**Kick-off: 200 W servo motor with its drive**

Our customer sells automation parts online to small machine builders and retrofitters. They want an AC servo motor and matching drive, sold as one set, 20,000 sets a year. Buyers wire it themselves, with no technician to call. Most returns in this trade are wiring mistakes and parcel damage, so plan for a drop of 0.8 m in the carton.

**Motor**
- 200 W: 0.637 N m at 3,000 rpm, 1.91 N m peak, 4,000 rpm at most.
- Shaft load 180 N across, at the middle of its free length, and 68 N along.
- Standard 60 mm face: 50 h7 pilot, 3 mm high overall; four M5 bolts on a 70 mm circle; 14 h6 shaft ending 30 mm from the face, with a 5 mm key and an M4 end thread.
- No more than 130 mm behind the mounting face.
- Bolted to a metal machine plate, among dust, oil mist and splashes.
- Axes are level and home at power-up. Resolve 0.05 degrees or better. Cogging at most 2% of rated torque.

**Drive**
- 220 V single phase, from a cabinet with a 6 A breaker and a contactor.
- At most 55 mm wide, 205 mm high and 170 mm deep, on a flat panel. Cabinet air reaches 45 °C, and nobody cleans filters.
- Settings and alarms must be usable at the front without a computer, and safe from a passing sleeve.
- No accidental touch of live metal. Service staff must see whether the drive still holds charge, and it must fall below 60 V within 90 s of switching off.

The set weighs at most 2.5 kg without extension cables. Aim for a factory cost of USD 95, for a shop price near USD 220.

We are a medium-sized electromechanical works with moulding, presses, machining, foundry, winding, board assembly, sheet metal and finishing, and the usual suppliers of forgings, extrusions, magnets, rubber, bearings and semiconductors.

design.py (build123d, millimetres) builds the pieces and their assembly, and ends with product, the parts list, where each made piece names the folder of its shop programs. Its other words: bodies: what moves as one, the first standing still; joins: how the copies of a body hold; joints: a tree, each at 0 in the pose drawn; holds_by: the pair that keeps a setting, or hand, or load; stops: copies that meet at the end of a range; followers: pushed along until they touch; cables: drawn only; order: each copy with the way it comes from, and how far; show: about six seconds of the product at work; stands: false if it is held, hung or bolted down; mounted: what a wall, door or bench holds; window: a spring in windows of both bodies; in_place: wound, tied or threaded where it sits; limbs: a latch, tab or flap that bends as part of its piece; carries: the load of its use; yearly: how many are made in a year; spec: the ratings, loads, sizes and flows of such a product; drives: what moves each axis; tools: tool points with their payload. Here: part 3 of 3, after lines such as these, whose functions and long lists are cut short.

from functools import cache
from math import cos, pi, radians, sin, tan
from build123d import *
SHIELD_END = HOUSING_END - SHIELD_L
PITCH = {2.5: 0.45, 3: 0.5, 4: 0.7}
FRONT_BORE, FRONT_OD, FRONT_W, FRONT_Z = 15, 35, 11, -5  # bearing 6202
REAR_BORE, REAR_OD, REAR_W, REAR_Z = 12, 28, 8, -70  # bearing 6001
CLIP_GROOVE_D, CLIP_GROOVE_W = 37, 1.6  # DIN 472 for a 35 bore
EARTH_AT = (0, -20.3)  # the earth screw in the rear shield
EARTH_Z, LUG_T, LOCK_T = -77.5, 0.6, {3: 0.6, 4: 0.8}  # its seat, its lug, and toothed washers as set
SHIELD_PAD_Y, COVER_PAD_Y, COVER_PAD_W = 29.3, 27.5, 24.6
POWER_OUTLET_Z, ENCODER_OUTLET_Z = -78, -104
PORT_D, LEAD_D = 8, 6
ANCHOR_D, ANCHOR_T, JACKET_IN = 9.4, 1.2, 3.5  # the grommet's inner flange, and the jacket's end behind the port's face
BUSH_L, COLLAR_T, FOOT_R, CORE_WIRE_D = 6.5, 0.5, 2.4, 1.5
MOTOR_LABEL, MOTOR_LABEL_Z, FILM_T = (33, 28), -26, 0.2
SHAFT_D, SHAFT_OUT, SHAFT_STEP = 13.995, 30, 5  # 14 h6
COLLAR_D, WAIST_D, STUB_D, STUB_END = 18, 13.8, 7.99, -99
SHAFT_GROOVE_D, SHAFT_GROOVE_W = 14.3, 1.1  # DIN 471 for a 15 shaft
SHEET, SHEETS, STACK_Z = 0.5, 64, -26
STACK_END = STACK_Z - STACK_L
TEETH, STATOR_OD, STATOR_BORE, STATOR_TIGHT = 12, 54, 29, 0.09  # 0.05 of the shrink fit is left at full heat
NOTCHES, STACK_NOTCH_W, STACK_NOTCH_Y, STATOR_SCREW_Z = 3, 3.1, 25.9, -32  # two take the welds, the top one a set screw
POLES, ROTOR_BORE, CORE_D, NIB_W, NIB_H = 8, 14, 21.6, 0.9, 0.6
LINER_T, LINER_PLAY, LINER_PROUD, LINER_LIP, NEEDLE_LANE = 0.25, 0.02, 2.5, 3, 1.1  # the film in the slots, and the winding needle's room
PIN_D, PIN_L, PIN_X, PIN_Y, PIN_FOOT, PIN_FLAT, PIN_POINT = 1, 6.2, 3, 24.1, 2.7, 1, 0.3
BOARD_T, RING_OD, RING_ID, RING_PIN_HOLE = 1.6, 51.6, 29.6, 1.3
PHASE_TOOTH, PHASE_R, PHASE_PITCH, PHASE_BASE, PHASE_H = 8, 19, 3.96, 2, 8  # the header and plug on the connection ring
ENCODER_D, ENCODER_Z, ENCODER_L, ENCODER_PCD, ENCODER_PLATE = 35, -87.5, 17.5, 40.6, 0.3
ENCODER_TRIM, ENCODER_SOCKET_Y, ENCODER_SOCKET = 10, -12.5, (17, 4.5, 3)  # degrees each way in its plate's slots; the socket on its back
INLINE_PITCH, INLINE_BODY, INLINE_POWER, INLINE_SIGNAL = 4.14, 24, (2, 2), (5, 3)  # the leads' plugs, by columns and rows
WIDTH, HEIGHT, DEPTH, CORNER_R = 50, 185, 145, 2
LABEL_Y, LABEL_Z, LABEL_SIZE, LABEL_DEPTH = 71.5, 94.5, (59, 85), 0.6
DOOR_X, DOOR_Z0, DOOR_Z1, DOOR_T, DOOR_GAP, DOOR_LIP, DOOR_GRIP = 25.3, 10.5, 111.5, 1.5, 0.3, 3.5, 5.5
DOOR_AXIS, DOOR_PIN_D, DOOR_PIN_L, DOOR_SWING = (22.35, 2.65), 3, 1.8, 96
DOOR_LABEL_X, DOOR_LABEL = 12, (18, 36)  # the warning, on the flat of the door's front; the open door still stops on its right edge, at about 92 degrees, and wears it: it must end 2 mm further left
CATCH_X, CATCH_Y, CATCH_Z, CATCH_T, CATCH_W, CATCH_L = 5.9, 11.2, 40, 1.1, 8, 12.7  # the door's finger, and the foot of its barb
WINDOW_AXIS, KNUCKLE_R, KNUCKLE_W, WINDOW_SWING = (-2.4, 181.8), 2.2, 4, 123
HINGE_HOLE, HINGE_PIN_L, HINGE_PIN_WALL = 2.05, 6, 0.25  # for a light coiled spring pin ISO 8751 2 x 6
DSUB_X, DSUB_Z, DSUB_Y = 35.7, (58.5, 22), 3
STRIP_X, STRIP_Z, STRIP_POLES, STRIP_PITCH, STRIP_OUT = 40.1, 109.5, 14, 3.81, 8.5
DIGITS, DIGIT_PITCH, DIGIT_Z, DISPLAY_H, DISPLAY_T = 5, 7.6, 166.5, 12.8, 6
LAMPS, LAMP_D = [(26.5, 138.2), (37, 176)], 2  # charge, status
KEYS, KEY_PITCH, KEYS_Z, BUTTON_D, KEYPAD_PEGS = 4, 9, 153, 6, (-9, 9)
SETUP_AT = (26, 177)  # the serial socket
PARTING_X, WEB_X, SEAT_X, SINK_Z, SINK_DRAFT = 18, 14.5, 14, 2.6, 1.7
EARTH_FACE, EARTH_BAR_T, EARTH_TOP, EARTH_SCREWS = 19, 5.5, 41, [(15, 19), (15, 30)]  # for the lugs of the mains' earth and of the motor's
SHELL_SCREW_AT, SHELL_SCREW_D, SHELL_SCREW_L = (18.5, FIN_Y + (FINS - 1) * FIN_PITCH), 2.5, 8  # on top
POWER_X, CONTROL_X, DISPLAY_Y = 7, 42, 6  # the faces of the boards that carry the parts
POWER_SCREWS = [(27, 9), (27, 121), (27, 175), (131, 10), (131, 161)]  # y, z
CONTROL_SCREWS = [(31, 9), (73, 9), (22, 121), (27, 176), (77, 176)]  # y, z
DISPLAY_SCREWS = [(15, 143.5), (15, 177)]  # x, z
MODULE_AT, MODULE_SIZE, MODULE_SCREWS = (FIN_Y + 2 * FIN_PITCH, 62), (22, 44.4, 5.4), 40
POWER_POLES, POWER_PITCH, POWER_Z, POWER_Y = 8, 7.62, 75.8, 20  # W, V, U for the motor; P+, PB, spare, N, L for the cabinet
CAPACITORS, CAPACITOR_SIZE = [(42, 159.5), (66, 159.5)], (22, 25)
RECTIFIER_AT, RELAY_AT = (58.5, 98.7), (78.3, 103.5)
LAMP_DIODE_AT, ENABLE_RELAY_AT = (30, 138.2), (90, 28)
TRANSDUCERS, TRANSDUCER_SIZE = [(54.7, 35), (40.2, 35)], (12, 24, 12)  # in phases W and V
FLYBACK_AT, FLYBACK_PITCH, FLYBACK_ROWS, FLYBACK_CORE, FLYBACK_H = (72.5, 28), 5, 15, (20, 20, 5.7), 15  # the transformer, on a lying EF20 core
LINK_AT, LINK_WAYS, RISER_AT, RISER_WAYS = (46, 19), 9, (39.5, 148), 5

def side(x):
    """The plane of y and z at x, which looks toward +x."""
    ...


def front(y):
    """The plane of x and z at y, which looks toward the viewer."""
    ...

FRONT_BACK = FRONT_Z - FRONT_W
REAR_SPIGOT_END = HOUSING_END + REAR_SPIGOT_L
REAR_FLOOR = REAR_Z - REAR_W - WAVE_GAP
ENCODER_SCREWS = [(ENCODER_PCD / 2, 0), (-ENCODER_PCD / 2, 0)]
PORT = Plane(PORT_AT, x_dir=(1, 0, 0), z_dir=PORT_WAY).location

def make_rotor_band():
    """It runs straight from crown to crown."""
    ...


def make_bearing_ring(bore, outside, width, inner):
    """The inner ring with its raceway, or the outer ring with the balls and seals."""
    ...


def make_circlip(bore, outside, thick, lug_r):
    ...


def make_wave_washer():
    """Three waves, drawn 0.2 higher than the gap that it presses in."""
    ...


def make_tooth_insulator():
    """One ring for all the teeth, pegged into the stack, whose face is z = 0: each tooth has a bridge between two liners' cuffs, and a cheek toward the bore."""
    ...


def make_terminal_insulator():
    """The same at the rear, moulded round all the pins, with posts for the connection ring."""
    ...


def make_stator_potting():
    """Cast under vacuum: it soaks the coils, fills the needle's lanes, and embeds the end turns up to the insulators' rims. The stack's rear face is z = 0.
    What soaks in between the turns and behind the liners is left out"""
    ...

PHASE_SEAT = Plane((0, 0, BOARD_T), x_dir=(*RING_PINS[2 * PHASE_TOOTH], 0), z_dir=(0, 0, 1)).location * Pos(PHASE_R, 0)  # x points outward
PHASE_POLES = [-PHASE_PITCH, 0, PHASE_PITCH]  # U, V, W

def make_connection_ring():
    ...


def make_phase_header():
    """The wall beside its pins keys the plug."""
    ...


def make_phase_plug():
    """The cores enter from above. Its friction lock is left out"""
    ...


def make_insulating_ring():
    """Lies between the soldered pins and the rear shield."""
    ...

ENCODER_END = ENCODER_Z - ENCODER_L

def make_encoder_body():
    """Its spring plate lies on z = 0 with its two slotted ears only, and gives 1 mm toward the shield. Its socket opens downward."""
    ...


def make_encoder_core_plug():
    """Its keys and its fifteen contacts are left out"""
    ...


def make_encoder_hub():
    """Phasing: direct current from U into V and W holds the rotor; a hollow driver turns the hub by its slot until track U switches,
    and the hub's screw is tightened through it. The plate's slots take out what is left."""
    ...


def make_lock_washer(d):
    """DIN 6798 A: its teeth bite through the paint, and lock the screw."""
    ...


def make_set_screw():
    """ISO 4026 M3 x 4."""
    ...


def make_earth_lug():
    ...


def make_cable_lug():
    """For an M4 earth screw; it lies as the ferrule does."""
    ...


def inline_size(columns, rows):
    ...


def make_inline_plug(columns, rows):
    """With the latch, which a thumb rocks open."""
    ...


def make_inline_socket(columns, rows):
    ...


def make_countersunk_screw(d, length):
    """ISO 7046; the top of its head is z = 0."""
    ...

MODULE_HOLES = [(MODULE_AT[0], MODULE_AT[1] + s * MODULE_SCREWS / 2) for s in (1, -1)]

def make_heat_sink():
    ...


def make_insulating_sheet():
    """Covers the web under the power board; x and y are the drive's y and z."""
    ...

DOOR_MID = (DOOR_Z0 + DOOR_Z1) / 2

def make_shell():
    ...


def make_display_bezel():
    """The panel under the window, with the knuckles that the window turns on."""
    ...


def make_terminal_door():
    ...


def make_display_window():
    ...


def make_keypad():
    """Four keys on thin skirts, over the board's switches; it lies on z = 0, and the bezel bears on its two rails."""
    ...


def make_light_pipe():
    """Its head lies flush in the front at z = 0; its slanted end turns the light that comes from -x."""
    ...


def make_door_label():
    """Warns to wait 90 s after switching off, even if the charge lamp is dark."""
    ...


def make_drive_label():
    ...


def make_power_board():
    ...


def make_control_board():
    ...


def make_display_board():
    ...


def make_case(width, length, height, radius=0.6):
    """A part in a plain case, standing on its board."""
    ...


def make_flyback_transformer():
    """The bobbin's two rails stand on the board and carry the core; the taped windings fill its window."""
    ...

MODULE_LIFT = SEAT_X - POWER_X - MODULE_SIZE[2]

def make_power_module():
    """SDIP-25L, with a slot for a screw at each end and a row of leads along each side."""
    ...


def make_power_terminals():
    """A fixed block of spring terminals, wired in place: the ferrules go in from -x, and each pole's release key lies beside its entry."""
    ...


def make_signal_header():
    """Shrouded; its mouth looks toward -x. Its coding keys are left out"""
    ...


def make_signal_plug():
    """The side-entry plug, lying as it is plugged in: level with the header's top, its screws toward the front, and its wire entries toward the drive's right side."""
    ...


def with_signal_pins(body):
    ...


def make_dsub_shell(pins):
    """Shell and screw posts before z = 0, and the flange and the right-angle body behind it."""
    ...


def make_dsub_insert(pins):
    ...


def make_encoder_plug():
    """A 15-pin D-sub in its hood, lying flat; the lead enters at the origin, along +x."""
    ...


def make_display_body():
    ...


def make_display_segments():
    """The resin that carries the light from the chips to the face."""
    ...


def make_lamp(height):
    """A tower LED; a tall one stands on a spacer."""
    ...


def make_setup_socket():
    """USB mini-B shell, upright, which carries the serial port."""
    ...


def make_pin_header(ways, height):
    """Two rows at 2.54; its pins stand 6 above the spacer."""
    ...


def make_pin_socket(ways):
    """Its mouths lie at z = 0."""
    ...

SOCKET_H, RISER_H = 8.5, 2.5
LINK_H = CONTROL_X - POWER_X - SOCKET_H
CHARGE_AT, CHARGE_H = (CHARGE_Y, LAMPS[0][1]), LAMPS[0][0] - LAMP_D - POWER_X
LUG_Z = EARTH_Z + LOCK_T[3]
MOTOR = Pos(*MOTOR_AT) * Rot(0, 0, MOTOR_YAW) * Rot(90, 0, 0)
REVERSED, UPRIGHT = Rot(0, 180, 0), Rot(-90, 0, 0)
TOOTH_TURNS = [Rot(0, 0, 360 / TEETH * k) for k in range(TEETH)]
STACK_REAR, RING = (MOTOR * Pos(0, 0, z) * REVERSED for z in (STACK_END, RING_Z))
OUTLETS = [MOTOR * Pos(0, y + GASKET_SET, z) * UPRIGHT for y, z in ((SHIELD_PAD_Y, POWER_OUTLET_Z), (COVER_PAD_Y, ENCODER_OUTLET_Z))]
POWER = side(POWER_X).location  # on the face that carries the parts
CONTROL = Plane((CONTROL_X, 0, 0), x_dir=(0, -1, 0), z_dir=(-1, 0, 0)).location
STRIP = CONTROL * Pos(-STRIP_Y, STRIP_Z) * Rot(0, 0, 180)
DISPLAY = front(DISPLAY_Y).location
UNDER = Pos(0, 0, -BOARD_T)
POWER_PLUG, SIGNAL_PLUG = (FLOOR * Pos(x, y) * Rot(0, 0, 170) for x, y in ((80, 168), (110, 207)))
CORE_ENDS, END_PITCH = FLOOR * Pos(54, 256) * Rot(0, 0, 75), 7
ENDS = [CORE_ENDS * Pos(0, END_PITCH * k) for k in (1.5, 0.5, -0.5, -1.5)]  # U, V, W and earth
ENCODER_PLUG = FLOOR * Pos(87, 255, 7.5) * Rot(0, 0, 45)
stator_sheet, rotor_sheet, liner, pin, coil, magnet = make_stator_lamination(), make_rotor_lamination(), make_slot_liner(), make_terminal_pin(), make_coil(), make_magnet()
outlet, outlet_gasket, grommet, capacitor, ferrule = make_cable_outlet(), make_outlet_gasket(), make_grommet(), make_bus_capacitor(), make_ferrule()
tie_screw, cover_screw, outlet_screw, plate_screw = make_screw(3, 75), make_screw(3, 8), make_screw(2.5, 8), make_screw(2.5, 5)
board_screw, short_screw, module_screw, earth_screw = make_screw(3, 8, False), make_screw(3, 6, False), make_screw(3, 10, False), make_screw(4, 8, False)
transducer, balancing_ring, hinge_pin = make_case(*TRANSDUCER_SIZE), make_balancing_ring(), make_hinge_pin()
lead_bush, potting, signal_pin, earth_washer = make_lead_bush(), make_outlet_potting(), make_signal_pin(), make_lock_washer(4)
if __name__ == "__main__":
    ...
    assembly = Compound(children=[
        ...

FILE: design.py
        MOTOR * Pos(0, 0, STACK_END) * make_rotor_band(),  # Rotor band-1
        MOTOR * Pos(0, 0, FRONT_BACK) * make_bearing_ring(FRONT_BORE, FRONT_OD, FRONT_W, True),  # Front bearing inner-1
        MOTOR * Pos(0, 0, FRONT_BACK) * make_bearing_ring(FRONT_BORE, FRONT_OD, FRONT_W, False),  # Front bearing outer-1
        MOTOR * Pos(0, 0, REAR_Z - REAR_W) * make_bearing_ring(REAR_BORE, REAR_OD, REAR_W, True),  # Rear bearing inner-1
        MOTOR * Pos(0, 0, REAR_Z - REAR_W) * make_bearing_ring(REAR_BORE, REAR_OD, REAR_W, False),  # Rear bearing outer-1
        MOTOR * Pos(0, 0, FRONT_BACK - 1.5) * make_circlip(31, CLIP_GROOVE_D, 1.5, 15),  # Bore circlip-1
        MOTOR * Pos(0, 0, FRONT_Z) * make_circlip(SHAFT_GROOVE_D, 18.2, 1, 8.8),  # Shaft circlip-1
        MOTOR * Pos(0, 0, REAR_FLOOR) * make_wave_washer(),  # Wave washer-1
        *[MOTOR * Pos(0, 0, STACK_Z - SHEET * (k + 1)) * stator_sheet for k in range(SHEETS)],  # Stator lamination
        MOTOR * Pos(0, STACK_NOTCH_Y + 4, STATOR_SCREW_Z) * UPRIGHT * make_set_screw(),  # Stator screw-1
        *[MOTOR * Pos(0, 0, STACK_END - LINER_PROUD) * turn * liner for turn in TOOTH_TURNS],  # Slot liner
        MOTOR * Pos(0, 0, STACK_Z) * make_tooth_insulator(),  # Tooth insulator-1
        STACK_REAR * make_terminal_insulator(),  # Terminal insulator-1
        *[STACK_REAR * turn * Pos(x, PIN_Y, PIN_FOOT) * pin for turn in TOOTH_TURNS for x in (PIN_X, -PIN_X)],  # Terminal pin
        *[STACK_REAR * turn * coil for turn in TOOTH_TURNS],  # Coil
        STACK_REAR * make_stator_potting(),  # Stator potting-1
        RING * make_connection_ring(),  # Connection ring-1
        RING * PHASE_SEAT * make_phase_header(),  # Phase header-1
        RING * PHASE_SEAT * make_phase_plug(),  # Phase plug-1
        MOTOR * Pos(0, 0, REAR_SPIGOT_END) * make_insulating_ring(),  # Insulating ring-1
        MOTOR * Pos(*EARTH_AT, EARTH_Z) * make_lock_washer(3),  # Motor earth washer-1
        MOTOR * Pos(*EARTH_AT, LUG_Z) * make_earth_lug(),  # Earth lug-1
        MOTOR * Pos(*EARTH_AT, LUG_Z + LUG_T) * short_screw,  # Motor earth screw-1
        MOTOR * Pos(0, 0, SHIELD_END) * make_encoder_body(),  # Encoder body-1
        MOTOR * Pos(0, 0, SHIELD_END) * make_encoder_core_plug(),  # Encoder core plug-1
        MOTOR * make_encoder_hub(),  # Encoder hub-1
        MOTOR * Pos(0, 0, STUB_END - 2) * REVERSED * cover_screw,  # Hub screw-1
        *[MOTOR * Pos(x, y, SHIELD_END - ENCODER_PLATE) * REVERSED * plate_screw for x, y in ENCODER_SCREWS],  # Encoder screw
        POWER_PLUG * make_inline_plug(*INLINE_POWER),  # Motor plug-1
        POWER_PLUG * make_inline_socket(*INLINE_POWER),  # Motor cable socket-1
        *[at * ferrule for at in ENDS[:3]],  # Ferrule
        ENDS[3] * make_cable_lug(),  # Cable lug-1
        SIGNAL_PLUG * make_inline_plug(*INLINE_SIGNAL),  # Encoder lead plug-1
        SIGNAL_PLUG * make_inline_socket(*INLINE_SIGNAL),  # Encoder cable socket-1
        ENCODER_PLUG * make_encoder_plug(),  # Encoder plug-1

        make_heat_sink(),  # Heat sink-1
        make_shell(),  # Shell-1
        Pos(*SHELL_SCREW_AT, HEIGHT) * make_countersunk_screw(SHELL_SCREW_D, SHELL_SCREW_L),  # Shell screw-1
        front(0).location * Pos(*LAMPS[0]) * make_light_pipe(),  # Light pipe-1
        make_display_bezel(),  # Display bezel-1
        make_terminal_door(),  # Terminal door-1
        front(0).location * Pos(DOOR_LABEL_X, DOOR_MID) * make_door_label(),  # Door label-1
        make_display_window(),  # Display window-1
        *[side(x).location * Pos(*WINDOW_AXIS) * hinge_pin for x in (0.6, WIDTH - 0.6 - HINGE_PIN_L)],  # Hinge pin
        side(LABEL_DEPTH - FILM_T).location * Pos(LABEL_Y, LABEL_Z) * make_drive_label(),  # Drive label-1
        side(WEB_X - 0.4).location * make_insulating_sheet(),  # Insulating sheet-1
        *[front(EARTH_FACE).location * Pos(x, z) * earth_washer for x, z in EARTH_SCREWS],  # Earth washer
        *[front(EARTH_FACE).location * Pos(x, z, LOCK_T[4]) * earth_screw for x, z in EARTH_SCREWS],  # Earth screw
        POWER * UNDER * make_power_board(),  # Power board-1
        POWER * Pos(*MODULE_AT) * make_power_module(),  # Power module-1
        *[POWER * Pos(y, z, MODULE_LIFT) * REVERSED * module_screw for y, z in MODULE_HOLES],  # Module screw
        *[POWER * Pos(*at) * capacitor for at in CAPACITORS],  # Bus capacitor
        POWER * Pos(*RECTIFIER_AT) * make_case(3.5, 22, 18.5),  # Rectifier-1
        POWER * Pos(*RELAY_AT) * make_case(10, 20, 10.6),  # Precharge relay-1
        POWER * Pos(*LAMP_DIODE_AT) * make_case(2.6, 4.3, 2.2),  # Lamp diode-1
        POWER * Pos(*ENABLE_RELAY_AT) * make_case(4.6, 6.4, 3.7),  # Enable relay-1
        *[POWER * Pos(*at) * transducer for at in TRANSDUCERS],  # Current transducer
        POWER * Pos(*FLYBACK_AT) * make_flyback_transformer(),  # Flyback transformer-1
        POWER * Pos(POWER_Y, POWER_Z) * make_power_terminals(),  # Power terminals-1
        POWER * Pos(*CHARGE_AT) * make_lamp(CHARGE_H),  # Charge lamp-1
        POWER * Pos(*LINK_AT) * make_pin_header(LINK_WAYS, LINK_H),  # Link header-1
        CONTROL * UNDER * make_control_board(),  # Control board-1
        POWER * Pos(*LINK_AT, LINK_H) * make_pin_socket(LINK_WAYS),  # Link socket-1
        STRIP * with_signal_pins(make_signal_header()),  # Signal header-1
        *[STRIP * at * signal_pin for at in GridLocations(0, STRIP_PITCH, 1, STRIP_POLES).local_locations],  # Signal contact
        STRIP * with_signal_pins(make_signal_plug()),  # Signal plug-1
        front(DSUB_Y).location * Pos(DSUB_X, DSUB_Z[0]) * make_dsub_shell(True),  # Command connector shell-1
        front(DSUB_Y).location * Pos(DSUB_X, DSUB_Z[0]) * make_dsub_insert(True),  # Command connector insert-1
        front(DSUB_Y).location * Pos(DSUB_X, DSUB_Z[1]) * make_dsub_shell(False),  # Encoder connector shell-1
        front(DSUB_Y).location * Pos(DSUB_X, DSUB_Z[1]) * make_dsub_insert(False),  # Encoder connector insert-1
        DISPLAY * Pos(*RISER_AT, -BOARD_T - RISER_H) * REVERSED * Rot(0, 0, 90) * make_pin_socket(RISER_WAYS),  # Display socket-1
        DISPLAY * UNDER * make_display_board(),  # Display board-1
        DISPLAY * Pos(*RISER_AT, -BOARD_T) * REVERSED * Rot(0, 0, 90) * make_pin_header(RISER_WAYS, RISER_H),  # Display header-1
        DISPLAY * Pos(WIDTH / 2, DIGIT_Z) * make_display_body(),  # Display body-1
        DISPLAY * Pos(WIDTH / 2, DIGIT_Z) * make_display_segments(),  # Display segments-1
        DISPLAY * Pos(*LAMPS[1]) * make_lamp(DISPLAY_Y + 0.3),  # Status lamp-1
        DISPLAY * Pos(*SETUP_AT) * make_setup_socket(),  # Setup socket-1
        DISPLAY * Pos(WIDTH / 2, KEYS_Z) * make_keypad(),  # Keypad-1
        *[POWER * UNDER * Pos(y, z) * REVERSED * board_screw for y, z in POWER_SCREWS],  # Board screw
        *[CONTROL * UNDER * Pos(-y, z) * REVERSED * board_screw for y, z in CONTROL_SCREWS],  # Board screw
        *[DISPLAY * Pos(x, z) * short_screw for x, z in DISPLAY_SCREWS],  # Display screw
    ])


# ---------------------------------------------------------------- the product
def spot(place, x=0, y=0, z=0):
    return [round(v, 3) for v in (place * Pos(x, y, z)).position]


def way(place, x, y, z):
    return [round(v, 5) for v in ((place * Pos(x, y, z)).position - place.position).normalized()]


def run(place, *points):
    """A cable's points (x, y, z, and its heading there) on a piece that stands still."""
    return [["frame", spot(place, *p[:3]), way(place, *p[3:])] for p in points]


def copies(name, count, first=1):
    return [f"{name}-{k}" for k in range(first, first + count)]


def put(names, source, travel):
    return {"put": [names] if isinstance(names, str) else names, "from": source, "travel": travel}


def outlet_steps(k):
    return [put(f"Outlet gasket-{k}", UP, 10), put(f"Lead bush-{k}", UP, 10), put(f"@outlet {k}", UP, 15), put(copies("Outlet screw", 2, 2 * k - 1), UP, 20)]


def made(folder, material, finish, **more):
    return {"folder": folder, "material": material, "finish": finish, **more}


def bought(name, material, finish, grams, **more):
    return {"bought": name, "material": material, "finish": finish, "grams": grams, **more}


AHEAD, BEHIND, UP, DOWN = way(MOTOR, 0, 0, 1), way(MOTOR, 0, 0, -1), [0, 0, 1], [0, 0, -1]
LEFT, RIGHT, FRONT, REAR = [-1, 0, 0], [1, 0, 0], [0, -1, 0], [0, 1, 0]
STATOR_SHEETS, ROTOR_SHEETS, MAGNETS = copies("Stator lamination", SHEETS), copies("Rotor lamination", SHEETS), copies("Magnet", POLES)
LINERS, PINS, COILS, BALANCERS = copies("Slot liner", TEETH), copies("Terminal pin", 2 * TEETH), copies("Coil", TEETH), copies("Balancing ring", 2)

ON_POWER = ["Power module-1", "Bus capacitor-1", "Bus capacitor-2", "Rectifier-1", "Precharge relay-1", *copies("Current transducer", 2), "Flyback transformer-1",
            "Power terminals-1", "Charge lamp-1", "Lamp diode-1", "Enable relay-1", "Link header-1"]
ON_CONTROL = ["Link socket-1", "Signal header-1", "Command connector shell-1", "Encoder connector shell-1", "Display socket-1"]
SIGNAL_PINS = copies("Signal contact", STRIP_POLES)
ON_DISPLAY = ["Display body-1", "Status lamp-1", "Setup socket-1"]
CASE_GREY, BLACK = "#454c53 plastic", "#17181a plastic"
ENCODER = "incremental optical encoder 35 mm, hollow shaft 8, 2500 lines with commutation tracks, 5 V, on a slotted spring plate, with a 15-pole socket"
DISPLAY_UNIT = "LED display, five digits of 0.3 inch, red, common cathode"

# Rails
#   mains     220 V AC, 2.1 A (ceramic fuse 5 A, breaking 1500 A), from the cabinet's 6 A breaker and its contactor to L and N of the power terminals;
#             earth to one of the heat sink's earth screws
#   bus       310 V DC, 0.8 A (2.9 A at peak torque), from the rectifier through the precharge resistor and its relay. A forward winding of the flyback measures it:
#             the chopper starts at 355 V; above 368 V, and below 150 V, the alarm blocks the gates, and below 150 V the relay opens again.
#             99 kohm bleed it through the charge lamp, from 340 V to 60 V in 75 s at the longest; if the lamp fails open, the Zener diode across it carries on
#   15 V      0.2 A, from the flyback on the bus's minus: power module, chopper and relay with their optocouplers, charge lamp, and 5 V for the comparators and the gates' optocouplers
#   5 V       1 A, of which 0.6 is drawn, from the flyback's isolated and regulated winding: encoder, display, current transducers; 3.3 V, 0.15 A, from it on the control board
# Loads
#   motor     1.8 A, 5.4 A peak, from the 10 A power module: terminals U, V, W, motor cable and power lead of 4 x 0.5 mm2, phase plug, connection ring;
#             its earth runs from the heat sink's other earth screw to the one in the rear shield. At 13.5 A in the shunt the module shuts itself off within 1.5 us
#   encoder   5 V, 0.15 A; six pairs to the control board's receivers: lower D-sub, encoder cable, encoder lead, core plug
#   resistor  the cabinet's braking resistor, from the chopper: terminals P+ and PB
#   stop      on the enable and limit inputs the processor blocks the gates; the enable input's own current, through the link, also holds the photorelay closed that feeds the power module's 15 V; the alarm output (50 mA at 24 V) drops the contactor's relay: signal plug
# The set has no brake and no fan. As sold, both cables lie unplugged from the drive; the motor cable's ferrules and lug go up through the shell's floor.
PORT_RUN = (0, 0, -JACKET_IN, 0, 0, 1), (0, 0, 3, 0, 0, 1)


def in_hood(place, poles, way):
    """The jacket's last points into an in-line plug (-1), or its first ones out of the socket (1)."""
    z = inline_size(*poles)[1] / 2
    return run(place, *sorted((way * x, 0, z, 1, 0, 0) for x in (INLINE_BODY - 7, INLINE_BODY + 3)))


POWER_LEAD = (run(OUTLETS[0] * PORT, *PORT_RUN)  # both leads are 0.5 m long
              + run(MOTOR, (18, 50, -56, 1, 0.1, 0), (52, 50, -70, 1, -0.1, -0.7), (156, 24, -140, 0.3, -0.4, -1), (120, 10, -196, -1, -0.15, -0.1), (44, 2, -194, -1, -0.3, -0.1))
              + in_hood(POWER_PLUG, INLINE_POWER, -1))
ENCODER_LEAD = (run(OUTLETS[1] * PORT, *PORT_RUN)
                + run(MOTOR, (17, 53, -85, 1, 0.1, -0.05), (50, 46, -104, 1, -0.4, -0.8), (148, 6, -178, 0.3, -0.3, -1), (114, -2, -234, -1, -0.05, -0.1), (40, -4, -236, -1, -0.3, -0.2))
                + in_hood(SIGNAL_PLUG, INLINE_SIGNAL, -1))
STRIPPED = 40  # the motor cable's cores, from its jacket to their ends
MOTOR_CABLE = in_hood(POWER_PLUG, INLINE_POWER, 1) + run(CORE_ENDS, (-STRIPPED - 6, 0, LEAD_D / 2, 1, 0, 0), (-STRIPPED, 0, LEAD_D / 2, 1, 0, 0))
ENCODER_CABLE = in_hood(SIGNAL_PLUG, INLINE_SIGNAL, 1) + run(ENCODER_PLUG, (-3, 0, 0, 1, 0, 0), (7, 0, 0, 1, 0, 0))
CABLE_CORES = [run(CORE_ENDS, (-STRIPPED, 0.9 * k, LEAD_D / 2, 1, 0, 0), (-2, END_PITCH * k, 1.4, 1, 0, 0), (4.5, END_PITCH * k, 1.4, 1, 0, 0)) for k in (1.5, 0.5, -0.5, -1.5)]


def core(offset, *points):
    """One core of the power lead, from the jacket's end down through the rear shield."""
    dx, dz = offset
    return (run(OUTLETS[0] * PORT, (dx, dz, -JACKET_IN, 0, 0, -1))
            + run(MOTOR, (dx, SHIELD_PAD_Y, POWER_OUTLET_Z + dz, 0, -1, 0), (dx, SHIELD_PAD_Y - BUSH_L + 1, POWER_OUTLET_Z + dz, 0, -1, 0), *points))


def round_hub(radius, z, *angles):
    """Points in the rear shield's annular room, counterclockwise."""
    return [(radius * cos(a), radius * sin(a), z, -sin(a), cos(a), 0) for a in map(radians, angles)]


# The phase cores are laced together, and lie a third of the way round the shield's hub: that is the slack for plugging them in before the shield goes on.
# The contacts of both leads are crimped on first, and snapped into their plugs after they have passed the bush.
CORES = [core(offset, *round_hub(radius, POWER_OUTLET_Z - 0.5, 115, 150, last)) + run(RING * PHASE_SEAT, (0, y, PHASE_H, 0, 0, -1), (0, y, PHASE_H - 1.8, 0, 0, -1))
         for offset, radius, last, y in zip(((1.3, 0.3), (0, 1.3), (-1.3, 0.3)), (22.3, 20.7, 19), (208, 198, 188), PHASE_POLES)]
CORES.append(core((0, -1.1), (9, 18.5, -77, 1, -0.45, 0.2), (20.4, 0, -75.5, 0, -1, 0), (14, -15, -76, -0.75, -0.7, -0.1), (6, -19.1, LUG_Z + 0.8, -1, -0.2, 0)))
CORE_FINISHES = ["red plastic", "white plastic", "black plastic", "green plastic"]
# The encoder's cores make a loop behind it, long enough to plug them in before the cover goes on.
SOCKET_Z = ENCODER_END - ENCODER_SOCKET[2] / 2
ENCODER_CORES = run(OUTLETS[1] * PORT, (0, 0, -JACKET_IN, 0, 0, -1)) + run(
    MOTOR, (0, COVER_PAD_Y, ENCODER_OUTLET_Z, 0, -1, 0), (0, COVER_PAD_Y - BUSH_L, ENCODER_OUTLET_Z - 1, 0, -1, -0.5), (4, 12, -110, 0.6, -1, -0.1), (15, -3, -110, 0.3, -1, 0.1),
    (12, -16.5, -108, -0.7, -0.7, 0.1), (5, -20, SOCKET_Z, -1, 0, 0), (0, ENCODER_SOCKET_Y - 1.8, SOCKET_Z, 0, 1, 0))

product = {
    "name": "200 W AC servo motor with drive",
    "yearly": 20000,
    "pieces": {
        "Front flange": made("front_flange", "aluminium A380", "aluminium"),
        "Seal carrier": made("seal_carrier", "aluminium 6061-T6", "#121212 anodised aluminium"),
        "Housing": made("housing", "aluminium 6063-T6", "#141518 paint"),
        "Rear shield": made("rear_shield", "aluminium A380", "black paint"),
        "Encoder cover": made("encoder_cover", "aluminium A380", "black paint"),
        "Cover gasket": made("cover_gasket", "rubber NBR", "black rubber"),
        "Cable outlet": made("cable_outlet", "PBT-GF30 V0", "#26262a plastic"),
        "Outlet gasket": made("outlet_gasket", "rubber NBR", "black rubber"),
        "Motor label": made("motor_label", "PET", "#cfdbe6 plastic"),
        "Shaft": made("shaft", "steel C45", "steel"),
        "Rotor lamination": made("rotor_lamination", "electrical steel M400-50A", "steel"),
        "Balancing ring": made("balancing_ring", "brass C260", "brass"),
        "Stator lamination": made("stator_lamination", "electrical steel M400-50A", "steel"),
        "Tooth insulator": made("tooth_insulator", "PA6-GF30 V0", "#e8e2cc plastic"),
        "Terminal insulator": made("terminal_insulator", "PA6-GF30 V0", "#e8e2cc plastic"),
        "Slot liner": made("slot_liner", "PET", "white plastic", flexible=True),
        "Terminal pin": made("terminal_pin", "brass C260", "tin"),
        "Connection ring": made("connection_ring", "FR4", "green plastic"),
        "Insulating ring": made("insulating_ring", "PET", "white plastic"),
        # Wire, tape and resin are bought; the maker winds, bands and pots with them in place
        "Coil": bought("winding of enamelled copper wire 0.28, class F, 124 turns", "copper", "copper", 6.6),
        "Stator potting": bought("filled epoxy potting resin, class F, 1 W/mK, cast under vacuum", "epoxy", "#5a3216 plastic", 7),
        "Rotor band": bought("glass fibre banding tape with epoxy", "glass fibre", "#c9b56a plastic", 1),
        "Outlet potting": bought("epoxy potting resin, V0", "epoxy", BLACK, 2.4),
        "Magnet": bought("crowned neodymium arc magnet N45SH, 32 x 3, nickel plated", "steel", "nickel", 5.4),
        "Key": bought("parallel key DIN 6885 A 5 x 5 x 16", "steel", "steel", 2.9),
        "Front bearing inner": {"bought": "BEARING 6202"},
        "Front bearing outer": {"bought": "BEARING 6202"},
        "Rear bearing inner": {"bought": "BEARING 6001"},
        "Rear bearing outer": {"bought": "BEARING 6001"},
        "Bore circlip": bought("circlip DIN 472 35 x 1.5", "spring steel", "blackened steel", 3.5, flexible=True),
        "Shaft circlip": bought("circlip DIN 471 15 x 1", "spring steel", "blackened steel", 0.7, flexible=True),
        "Wave washer": bought("wave spring washer 22 x 27.4 x 0.35, free height 3, 60 N", "spring steel", "blackened steel", 0.5, flexible=True),
        "Shaft seal": bought("rotary shaft lip seal 15 x 25 x 4, NBR", "rubber NBR", "black rubber", 2),
        "Front O-ring": {"bought": "ORING 51x1"},
        "Rear O-ring": {"bought": "ORING 52x1"},
        "Grommet": bought("double-flanged strain-relief grommet for an 8 mm hole, NBR, vulcanised on the 6 mm lead", "rubber NBR", "black rubber", 0.25),
        "Lead bush": bought("nylon bush with collar for a 6 mm hole, 4.8 bore, 6.5 long", "PA6", "white plastic", 0.09),
        "Encoder body": bought(ENCODER, "aluminium", "#2c2c30 plastic", 35),
        "Encoder hub": bought(ENCODER, "brass", "brass", 11),
        "Earth lug": bought("crimp ring terminal M3", "copper", "tin", 0.13),
        "Phase header": bought("keyed wire-to-board header, 3 poles, 3.96 mm, low profile, 400 V 7 A", "PA6", "white plastic", 0.3),
        "Phase plug": bought("keyed crimp plug, 3 poles, 3.96 mm, low profile, 400 V 7 A", "PA6", "white plastic", 0.5),
        "Encoder core plug": bought("keyed crimp plug, 15 poles, 1 mm", "PA6", "white plastic", 0.2),
        "Motor plug": bought("keyed latching in-line plug with hood, 4 poles, 4.14 mm, 600 V 9 A", "PA6", BLACK, 4),
        "Motor cable socket": bought("keyed latching in-line socket with hood, 4 poles, 4.14 mm, 600 V 9 A", "PA6", BLACK, 3),
        "Ferrule": bought("insulated wire ferrule 0.5 mm2 x 10", "copper", "tin", 0.1),
        "Cable lug": bought("crimp ring terminal M4", "copper", "tin", 0.5),
        "Encoder lead plug": bought("keyed latching in-line plug with hood, 15 poles, 4.14 mm", "PA6", BLACK, 11),
        "Encoder cable socket": bought("keyed latching in-line socket with hood, 15 poles, 4.14 mm", "PA6", BLACK, 8),
        "Encoder plug": bought("D-sub HD15 cable plug with hood", "ABS", BLACK, 22),
        # All the motor's screws go in with locking compound, which has no join of its own
        "Tie screw": {"bought": "ISO4762 M3x75", "finish": "blackened steel"},
        "Cover screw": {"bought": "ISO4762 M3x8", "finish": "blackened steel"},
        "Hub screw": {"bought": "ISO4762 M3x8", "finish": "blackened steel"},
        "Outlet screw": {"bought": "ISO4762 M2.5x8", "finish": "blackened steel"},
        "Encoder screw": {"bought": "ISO4762 M2.5x5", "finish": "blackened steel"},
        "Motor earth screw": {"bought": "ISO7045 M3x6"},
        "Motor earth washer": bought("serrated lock washer DIN 6798 A 3.2", "spring steel", "zinc steel", 0.06),
        "Stator screw": {"bought": "ISO4026 M3x4", "finish": "blackened steel"},  # set in sealing compound
        "Heat sink": made("heat_sink", "aluminium A380", "#4b5055 paint"),
        "Shell": made("shell", "PC-ABS V0", CASE_GREY),
        "Display bezel": made("display_bezel", "PC-ABS V0", "#060607 plastic"),
        "Terminal door": made("terminal_door", "PC-ABS V0", CASE_GREY),
        "Display window": made("display_window", "PC", "#050506 clear"),
        "Light pipe": made("light_pipe", "PC", "#e4e6e4 plastic"),  # clear, with a frosted head that looks white
        "Keypad": made("keypad", "silicone", "#202124 rubber"),
        "Drive label": made("drive_label", "PET", "#a4a9b0 plastic"),
        "Door label": made("door_label", "PET", "#e8b21c plastic"),
        "Insulating sheet": made("insulating_sheet", "PC V0", BLACK),
        "Power board": made("power_board", "FR4", "green plastic"),
        "Control board": made("control_board", "FR4", "green plastic"),
        "Display board": made("display_board", "FR4", BLACK),
        # The module lies on heat paste, which is left out
        "Power module": bought("IGBT power module STGIPS10C60-H, 600 V 10 A, with short-circuit comparator and shutdown", "epoxy", BLACK, 13),
        "Bus capacitor": bought("electrolytic capacitor 180 uF 400 V, snap-in 22 x 25", "aluminium", "#1c2a52 plastic", 14),
        "Rectifier": bought("bridge rectifier GBU6J, 600 V 6 A", "epoxy", BLACK, 4),
        "Precharge relay": bought("board relay Finder 32.21, 12 V coil, 6 A", "PBT", BLACK, 4),
        "Lamp diode": bought("Zener diode 5.1 V, 1 W, surface mount", "epoxy", BLACK, 0.06),
        "Enable relay": bought("photorelay 40 V 2 A, insulation 5 kV, surface mount", "epoxy", BLACK, 0.3),
        "Current transducer": bought("Hall current transducer HO 8-NP, 8 A, 5 V", "PBT", "#24488f plastic", 8),
        "Flyback transformer": bought("flyback transformer EF20, 9 W, 132 kHz, 1.4 mH, 90 : 14 : 5 : 5 turns, reinforced insulation 4 kV", "steel", "#d8b92e plastic", 14),
        "Power terminals": bought("push-in spring terminal block for boards, 8 poles, 7.62 mm, side entry with release keys, 630 V 16 A", "PA6", BLACK, 13),
        "Signal header": bought("terminal header, 14 poles, 3.81 mm", "PA6", BLACK, 2.7),
        "Signal contact": bought("terminal header, 14 poles, 3.81 mm", "brass", "tin", 0.05),
        "Signal plug": bought("coded side-entry screw terminal plug, type MCVW 1,5, 14 poles, 3.81 mm", "PA6", "#2b2c31 plastic", 10),
        "Link header": bought("board stacking header 2 x 9, 2.54 mm", "PBT", BLACK, 4),
        "Link socket": bought("board socket 2 x 9, 2.54 mm", "PBT", BLACK, 1.5),
        "Display header": bought("surface-mount pin header 2 x 5, 2.54 mm", "PBT", BLACK, 0.6),
        "Display socket": bought("right-angle board socket 2 x 5, 2.54 mm", "PBT", BLACK, 1),
        "Command connector shell": bought("D-sub HD15 right-angle connector with pins and screw posts", "steel", "nickel", 9),
        "Command connector insert": bought("D-sub HD15 right-angle connector with pins and screw posts", "PBT", BLACK, 1),
        "Encoder connector shell": bought("D-sub HD15 right-angle socket with screw posts", "steel", "nickel", 9),
        "Encoder connector insert": bought("D-sub HD15 right-angle socket with screw posts", "PBT", BLACK, 1),
        "Display body": bought(DISPLAY_UNIT, "PC", "#0b0b0c plastic", 2.5),
        "Display segments": bought(DISPLAY_UNIT, "epoxy", "#ff3020 plastic", 1.3),
        "Charge lamp": bought("tower LED 2 mm on a spacer, red, 3 mA", "epoxy", "#e4e6e4 plastic", 0.2),
        "Status lamp": bought("tower LED 2 mm, red, 10 mA", "epoxy", "#ff3020 plastic", 0.1),
        "Setup socket": bought("USB mini-B socket, upright", "steel", "nickel", 1),
        "Hinge pin": bought("coiled spring pin ISO 8751 2 x 6, light duty, free of oil", "spring steel", "blackened steel", 0.07, flexible=True),
        "Shell screw": bought("countersunk screw with cross recess ISO 7046 M2.5 x 8", "steel", "blackened steel", 0.3,
                              threads=[{"male": True, "d": SHELL_SCREW_D, "pitch": PITCH[SHELL_SCREW_D], "from": [0, 0, -0.6 * SHELL_SCREW_D], "to": [0, 0, -SHELL_SCREW_L]}]),
        "Earth screw": {"bought": "ISO7045 M4x8"},
        "Earth washer": bought("serrated lock washer DIN 6798 A 4.3", "spring steel", "zinc steel", 0.14),
        "Module screw": {"bought": "ISO7045 M3x10"},
        "Board screw": {"bought": "ISO7045 M3x8"},
        "Display screw": {"bought": "ISO7045 M3x6"},
    },
    "bodies": {
        "frame": ["Heat sink-1", "Front flange-1"],
        "rotor": ["Shaft-1", "Key-1", *ROTOR_SHEETS, *MAGNETS, *BALANCERS, "Rotor band-1", "Front bearing inner-1", "Rear bearing inner-1", "Shaft circlip-1", "Encoder hub-1", "Hub screw-1"],
        "door": ["Terminal door-1", "Door label-1"],
        "window": ["Display window-1"],
    },
    "joins": [
        *[[a, b, "weld"] for a, b in zip(STATOR_SHEETS, STATOR_SHEETS[1:])],  # along the interlocked pack
        *[[sheet, "Housing-1", "press"] for sheet in STATOR_SHEETS],  # the housing is shrunk on hot
        ["Tooth insulator-1", STATOR_SHEETS[0], "press"], ["Terminal insulator-1", STATOR_SHEETS[-1], "press"],  # by their pegs
        *[[coil, "Terminal insulator-1", "tie"] for coil in COILS],
        *[["Stator potting-1", coil, "glue"] for coil in COILS],
        *[join for k, pin in enumerate(PINS) for join in (["Terminal insulator-1", pin, "overmould"], [pin, COILS[k // 2], "solder"], [pin, "Connection ring-1", "solder"])],
        ["Phase header-1", "Connection ring-1", "solder"],
        *[[a, b, "press"] for a, b in zip(ROTOR_SHEETS, ROTOR_SHEETS[1:])],  # by their interlocks
        *[[sheet, "Shaft-1", "press"] for sheet in ROTOR_SHEETS + BALANCERS],
        *[[magnet, piece, "glue"] for magnet in MAGNETS for piece in (*BALANCERS, "Rotor band-1")],  # each is also bonded to all the rotor's sheets
        ["Key-1", "Shaft-1", "press"], ["Front bearing inner-1", "Shaft-1", "press"], ["Rear bearing inner-1", "Shaft-1", "press"],
        ["Shaft circlip-1", "Shaft-1", "snap"], ["Bore circlip-1", "Front flange-1", "snap"],
        ["Seal carrier-1", "Front flange-1", "press"], ["Shaft seal-1", "Seal carrier-1", "press"],
        ["Insulating ring-1", "Rear shield-1", "glue"], ["Motor label-1", "Housing-1", "glue"],
        ["Grommet-1", "Cable outlet-1", "press"], ["Grommet-2", "Cable outlet-2", "press"],
        *[[f"Outlet potting-{k}", f"Cable outlet-{k}", "glue"] for k in (1, 2)],
        *[[f"{name} connector insert-1", f"{name} connector shell-1", "crimp"] for name in ("Command", "Encoder")],
        *[[pin, "Control board-1", "solder"] for pin in SIGNAL_PINS],
        *[[piece, "Power board-1", "solder"] for piece in ON_POWER],
        *[[piece, "Control board-1", "solder"] for piece in ON_CONTROL],
        *[[piece, "Display board-1", "solder"] for piece in ON_DISPLAY + ["Display header-1"]],
        # These plugs are held by their contacts' springs, and pulled by hand
        ["Signal plug-1", "Signal header-1", "press"], ["Phase plug-1", "Phase header-1", "press"], ["Encoder core plug-1", "Encoder body-1", "press"],
        ["Motor plug-1", "Motor cable socket-1", "snap"], ["Encoder lead plug-1", "Encoder cable socket-1", "snap"], ["Light pipe-1", "Shell-1", "press"],
        ["Insulating sheet-1", "Heat sink-1", "glue"], ["Drive label-1", "Shell-1", "glue"], ["Shell-1", "Heat sink-1", "snap"],
        ["Display bezel-1", "Shell-1", "weld"],  # by ultrasound; the ridge that melts is left out
        ["Door label-1", "Terminal door-1", "glue"], ["Terminal door-1", "Shell-1", "snap"], ["Hinge pin-1", "Display bezel-1", "press"], ["Hinge pin-2", "Display bezel-1", "press"],
    ],
    "joints": [
        {"name": "shaft", "type": "hinge", "on": "frame", "moves": "rotor", "at": spot(MOTOR), "axis": AHEAD},
        {"name": "door", "type": "hinge", "on": "frame", "moves": "door", "at": [*DOOR_AXIS, DOOR_Z0], "axis": UP, "range": [0, DOOR_SWING], "holds_by": ["Terminal door-1", "Shell-1"]},
        {"name": "window", "type": "hinge", "on": "frame", "moves": "window", "at": [WIDTH / 2, *WINDOW_AXIS], "axis": LEFT, "range": [0, WINDOW_SWING], "holds_by": ["Display window-1", "Hinge pin-1"]},
    ],
    "stops": [*[{"joint": "door", "at": at, "between": ["Terminal door-1", "Shell-1"]} for at in (0, DOOR_SWING)], {"joint": "window", "at": WINDOW_SWING, "between": ["Display window-1", "Shell-1"]}],
    "limbs": [{"name": "door catch", "of": "Terminal door-1", "box": [[CATCH_X - 1, DOOR_LIP + 0.3, CATCH_Z - CATCH_W], [CATCH_X + 2, CATCH_L + 1, CATCH_Z + CATCH_W]],
               "at": [CATCH_X + CATCH_T / 2, DOOR_LIP + 0.3, CATCH_Z], "axis": DOWN, "range": [0, 6]}],  # the keeper lifts it by 5 degrees
    "followers": [{"joint": "door catch", "between": ["door catch", "Shell-1"], "toward": -1}],
    # With the magnets at 80 C: 0.67 N m at 1.8 A, 1.95 N m at 5.4 A, 70 V between phases at the rated 3000 rpm; 4000 rpm at most. Cogging is under 2% of the rated torque.
    "drives": [{"joint": "shaft", "by": ["Stator lamination-30", "Magnet-1"], "rated": 0.637, "peak": 1.91, "speed": 18000, "brake": False}],
    "tools": [{"on": "Shaft-1", "at": spot(MOTOR, z=SHAFT_OUT / 2), "payload_kg": 18}],  # 180 N across the shaft
    "cables": [
        *[{"d": LEAD_D, "finish": "black rubber", "through": points} for points in (POWER_LEAD, ENCODER_LEAD, MOTOR_CABLE, ENCODER_CABLE)],
        *[{"d": CORE_WIRE_D, "finish": finish, "through": points} for cores in (CORES, CABLE_CORES) for points, finish in zip(cores, CORE_FINISHES)],
        {"d": 2, "finish": "grey plastic", "through": ENCODER_CORES},
    ],
    "order": [
        # The terminal insulator is moulded round its pins, not pushed onto them
        {"group": "terminal ring", "steps": [{"put": PINS}, put("Terminal insulator-1", AHEAD, 12)]},
        # The dies stack and interlock the sheets as they blank them, and each pack is then handled as one part.
        *[{"group": pack, "steps": [{"put": sheets[:1]}, *[put(sheet, BEHIND, 5) for sheet in sheets[1:]]]}
          for pack, sheets in (("stator pack", STATOR_SHEETS), ("rotor pack", ROTOR_SHEETS))],
        {"group": "ring", "steps": [{"put": ["Connection ring-1"]}, put("Phase header-1", BEHIND, 10)]},
        {"group": "stator", "steps": [
            {"put": ["@stator pack"]}, put(LINERS, BEHIND, 40), put("Tooth insulator-1", AHEAD, 10), put("@terminal ring", BEHIND, 10),
            {"put": COILS, "in_place": "wound"}, {"put": ["Stator potting-1"], "in_place": "poured"}, put("@ring", BEHIND, 10)]},
        {"group": "end piece", "steps": [
            {"put": ["Front flange-1"]}, put(["Front bearing outer-1", "Front bearing inner-1"], BEHIND, 20), put("Bore circlip-1", BEHIND, 8), put("Front O-ring-1", BEHIND, 12)]},
        {"group": "carrier", "steps": [{"put": ["Seal carrier-1"]}, put("Shaft seal-1", BEHIND, 8)]},
        {"group": "rotor", "steps": [
            {"put": ["Shaft-1"]}, *[put(piece, BEHIND, 80) for piece in (BALANCERS[0], "@rotor pack", MAGNETS, BALANCERS[1])], {"put": ["Rotor band-1"], "in_place": "wound"},
            put(["Rear bearing inner-1", "Rear bearing outer-1"], BEHIND, 35), put("@end piece", AHEAD, 55), put("Shaft circlip-1", AHEAD, 40), put("@carrier", AHEAD, 40)]},
        *[{"group": f"outlet {k}", "steps": [
            {"put": [f"Cable outlet-{k}"]}, put(f"Grommet-{k}", way(OUTLETS[0] * PORT, 0, 0, 1), 5), {"put": [f"Outlet potting-{k}"], "in_place": "poured"}]} for k in (1, 2)],
        {"group": "shield", "steps": [
            {"put": ["Rear shield-1"]}, *outlet_steps(1), put("Motor earth washer-1", AHEAD, 15), put("Earth lug-1", AHEAD, 15), put("Motor earth screw-1", AHEAD, 20), put("Rear O-ring-1", AHEAD, 8),
            put("Insulating ring-1", AHEAD, 5), put("Wave washer-1", AHEAD, 15)]},
        {"group": "cover", "steps": [{"put": ["Encoder cover-1"]}, *outlet_steps(2)]},
        {"group": "motor", "steps": [
            {"put": ["Housing-1"]}, put("@stator", BEHIND, 60), put("Stator screw-1", UP, 10), put("Phase plug-1", BEHIND, 10), put("@shield", BEHIND, 15),
            put("@rotor", AHEAD, 100), put(copies("Tie screw", 4), AHEAD, 85),
            put(["Encoder body-1", "Encoder hub-1"], BEHIND, 20), put(copies("Encoder screw", 2), BEHIND, 30), put("Encoder core plug-1", DOWN, 6),
            put("Hub screw-1", BEHIND, 15),  # it is tightened when the encoder has been phased to the magnets
            put("Cover gasket-1", BEHIND, 28), put("@cover", BEHIND, 28), put(copies("Cover screw", 4), BEHIND, 40), put("Key-1", UP, 8), put("Motor label-1", UP, 5)]},
        {"group": "power", "steps": [{"put": ["Power board-1"]}, put(ON_POWER, RIGHT, 10)]},
        {"group": "control", "steps": [
            {"put": ["Control board-1"]}, put(["Link socket-1", "Display socket-1"], LEFT, 10), put(["Signal header-1", *SIGNAL_PINS], LEFT, 10),
            put(["Command connector shell-1", "Command connector insert-1"], LEFT, 10), put(["Encoder connector shell-1", "Encoder connector insert-1"], LEFT, 10)]},
        {"group": "display", "steps": [
            {"put": ["Display board-1"]}, put("Display header-1", REAR, 10), put(["Display body-1", "Display segments-1"], FRONT, 10), put(ON_DISPLAY[1:], FRONT, 10)]},
        {"group": "case", "steps": [{"put": ["Shell-1"]}, put("Display bezel-1", FRONT, 10), put("Light pipe-1", FRONT, 30), put("Drive label-1", LEFT, 5)]},
        {"put": ["Heat sink-1"]}, put("Insulating sheet-1", LEFT, 20), put("@power", LEFT, 45), put(copies("Module screw", 2), LEFT, 20), put(copies("Board screw", len(POWER_SCREWS)), LEFT, 15),
        put("@control", RIGHT, 25), put(copies("Board screw", len(CONTROL_SCREWS), len(POWER_SCREWS) + 1), RIGHT, 15),
        put("@display", FRONT, 15), put(copies("Display screw", 2), FRONT, 15), put("Keypad-1", FRONT, 10), put(copies("Earth washer", 2), FRONT, 20), put(copies("Earth screw", 2), FRONT, 20),
        put("@case", FRONT, 150), put("Shell screw-1", UP, 12), put("Signal plug-1", FRONT, 35),
        put("Terminal door-1", FRONT, 15), put("Door label-1", FRONT, 5), put("Display window-1", FRONT, 12), put("Hinge pin-1", LEFT, 10), put("Hinge pin-2", RIGHT, 10),
        put("@motor", UP, 80), put(["Motor plug-1", "Encoder lead plug-1", "Encoder plug-1", "Cable lug-1", *copies("Ferrule", 3)], UP, 30),
        put(["Motor cable socket-1", "Encoder cable socket-1"], way(POWER_PLUG, 1, 0, 0), 15),
    ],
    "show": [
        {"move": {"window": 110, "door": 90}, "seconds": 1}, {"move": {"window": 0, "door": 0}, "seconds": 1}, {"light": True, "seconds": 0.3},
        {"move": {"shaft": 90}, "seconds": 0.5}, {"move": {"shaft": -90}, "seconds": 0.7}, {"move": {"shaft": 1080}, "seconds": 2.5, "steady": True},
    ],
    "stands": False,
    "mounted": ["Heat sink-1", "Front flange-1"],
    "carries": [{"on": ["Shaft-1"], "newtons": 180}],
    "spec": {
        "grams": 2100,  # 1.1 kg of motor, and an estimated 1.0 kg of drive
        "volts": 220, "watts": 200,
        "mates": [["Front flange-1", "PCD 70"]],
        "loads": [{"on": "Shaft-1", "newtons": 68, "way": AHEAD}, {"joint": "shaft", "newton_metres": 1.91}],
    },
}
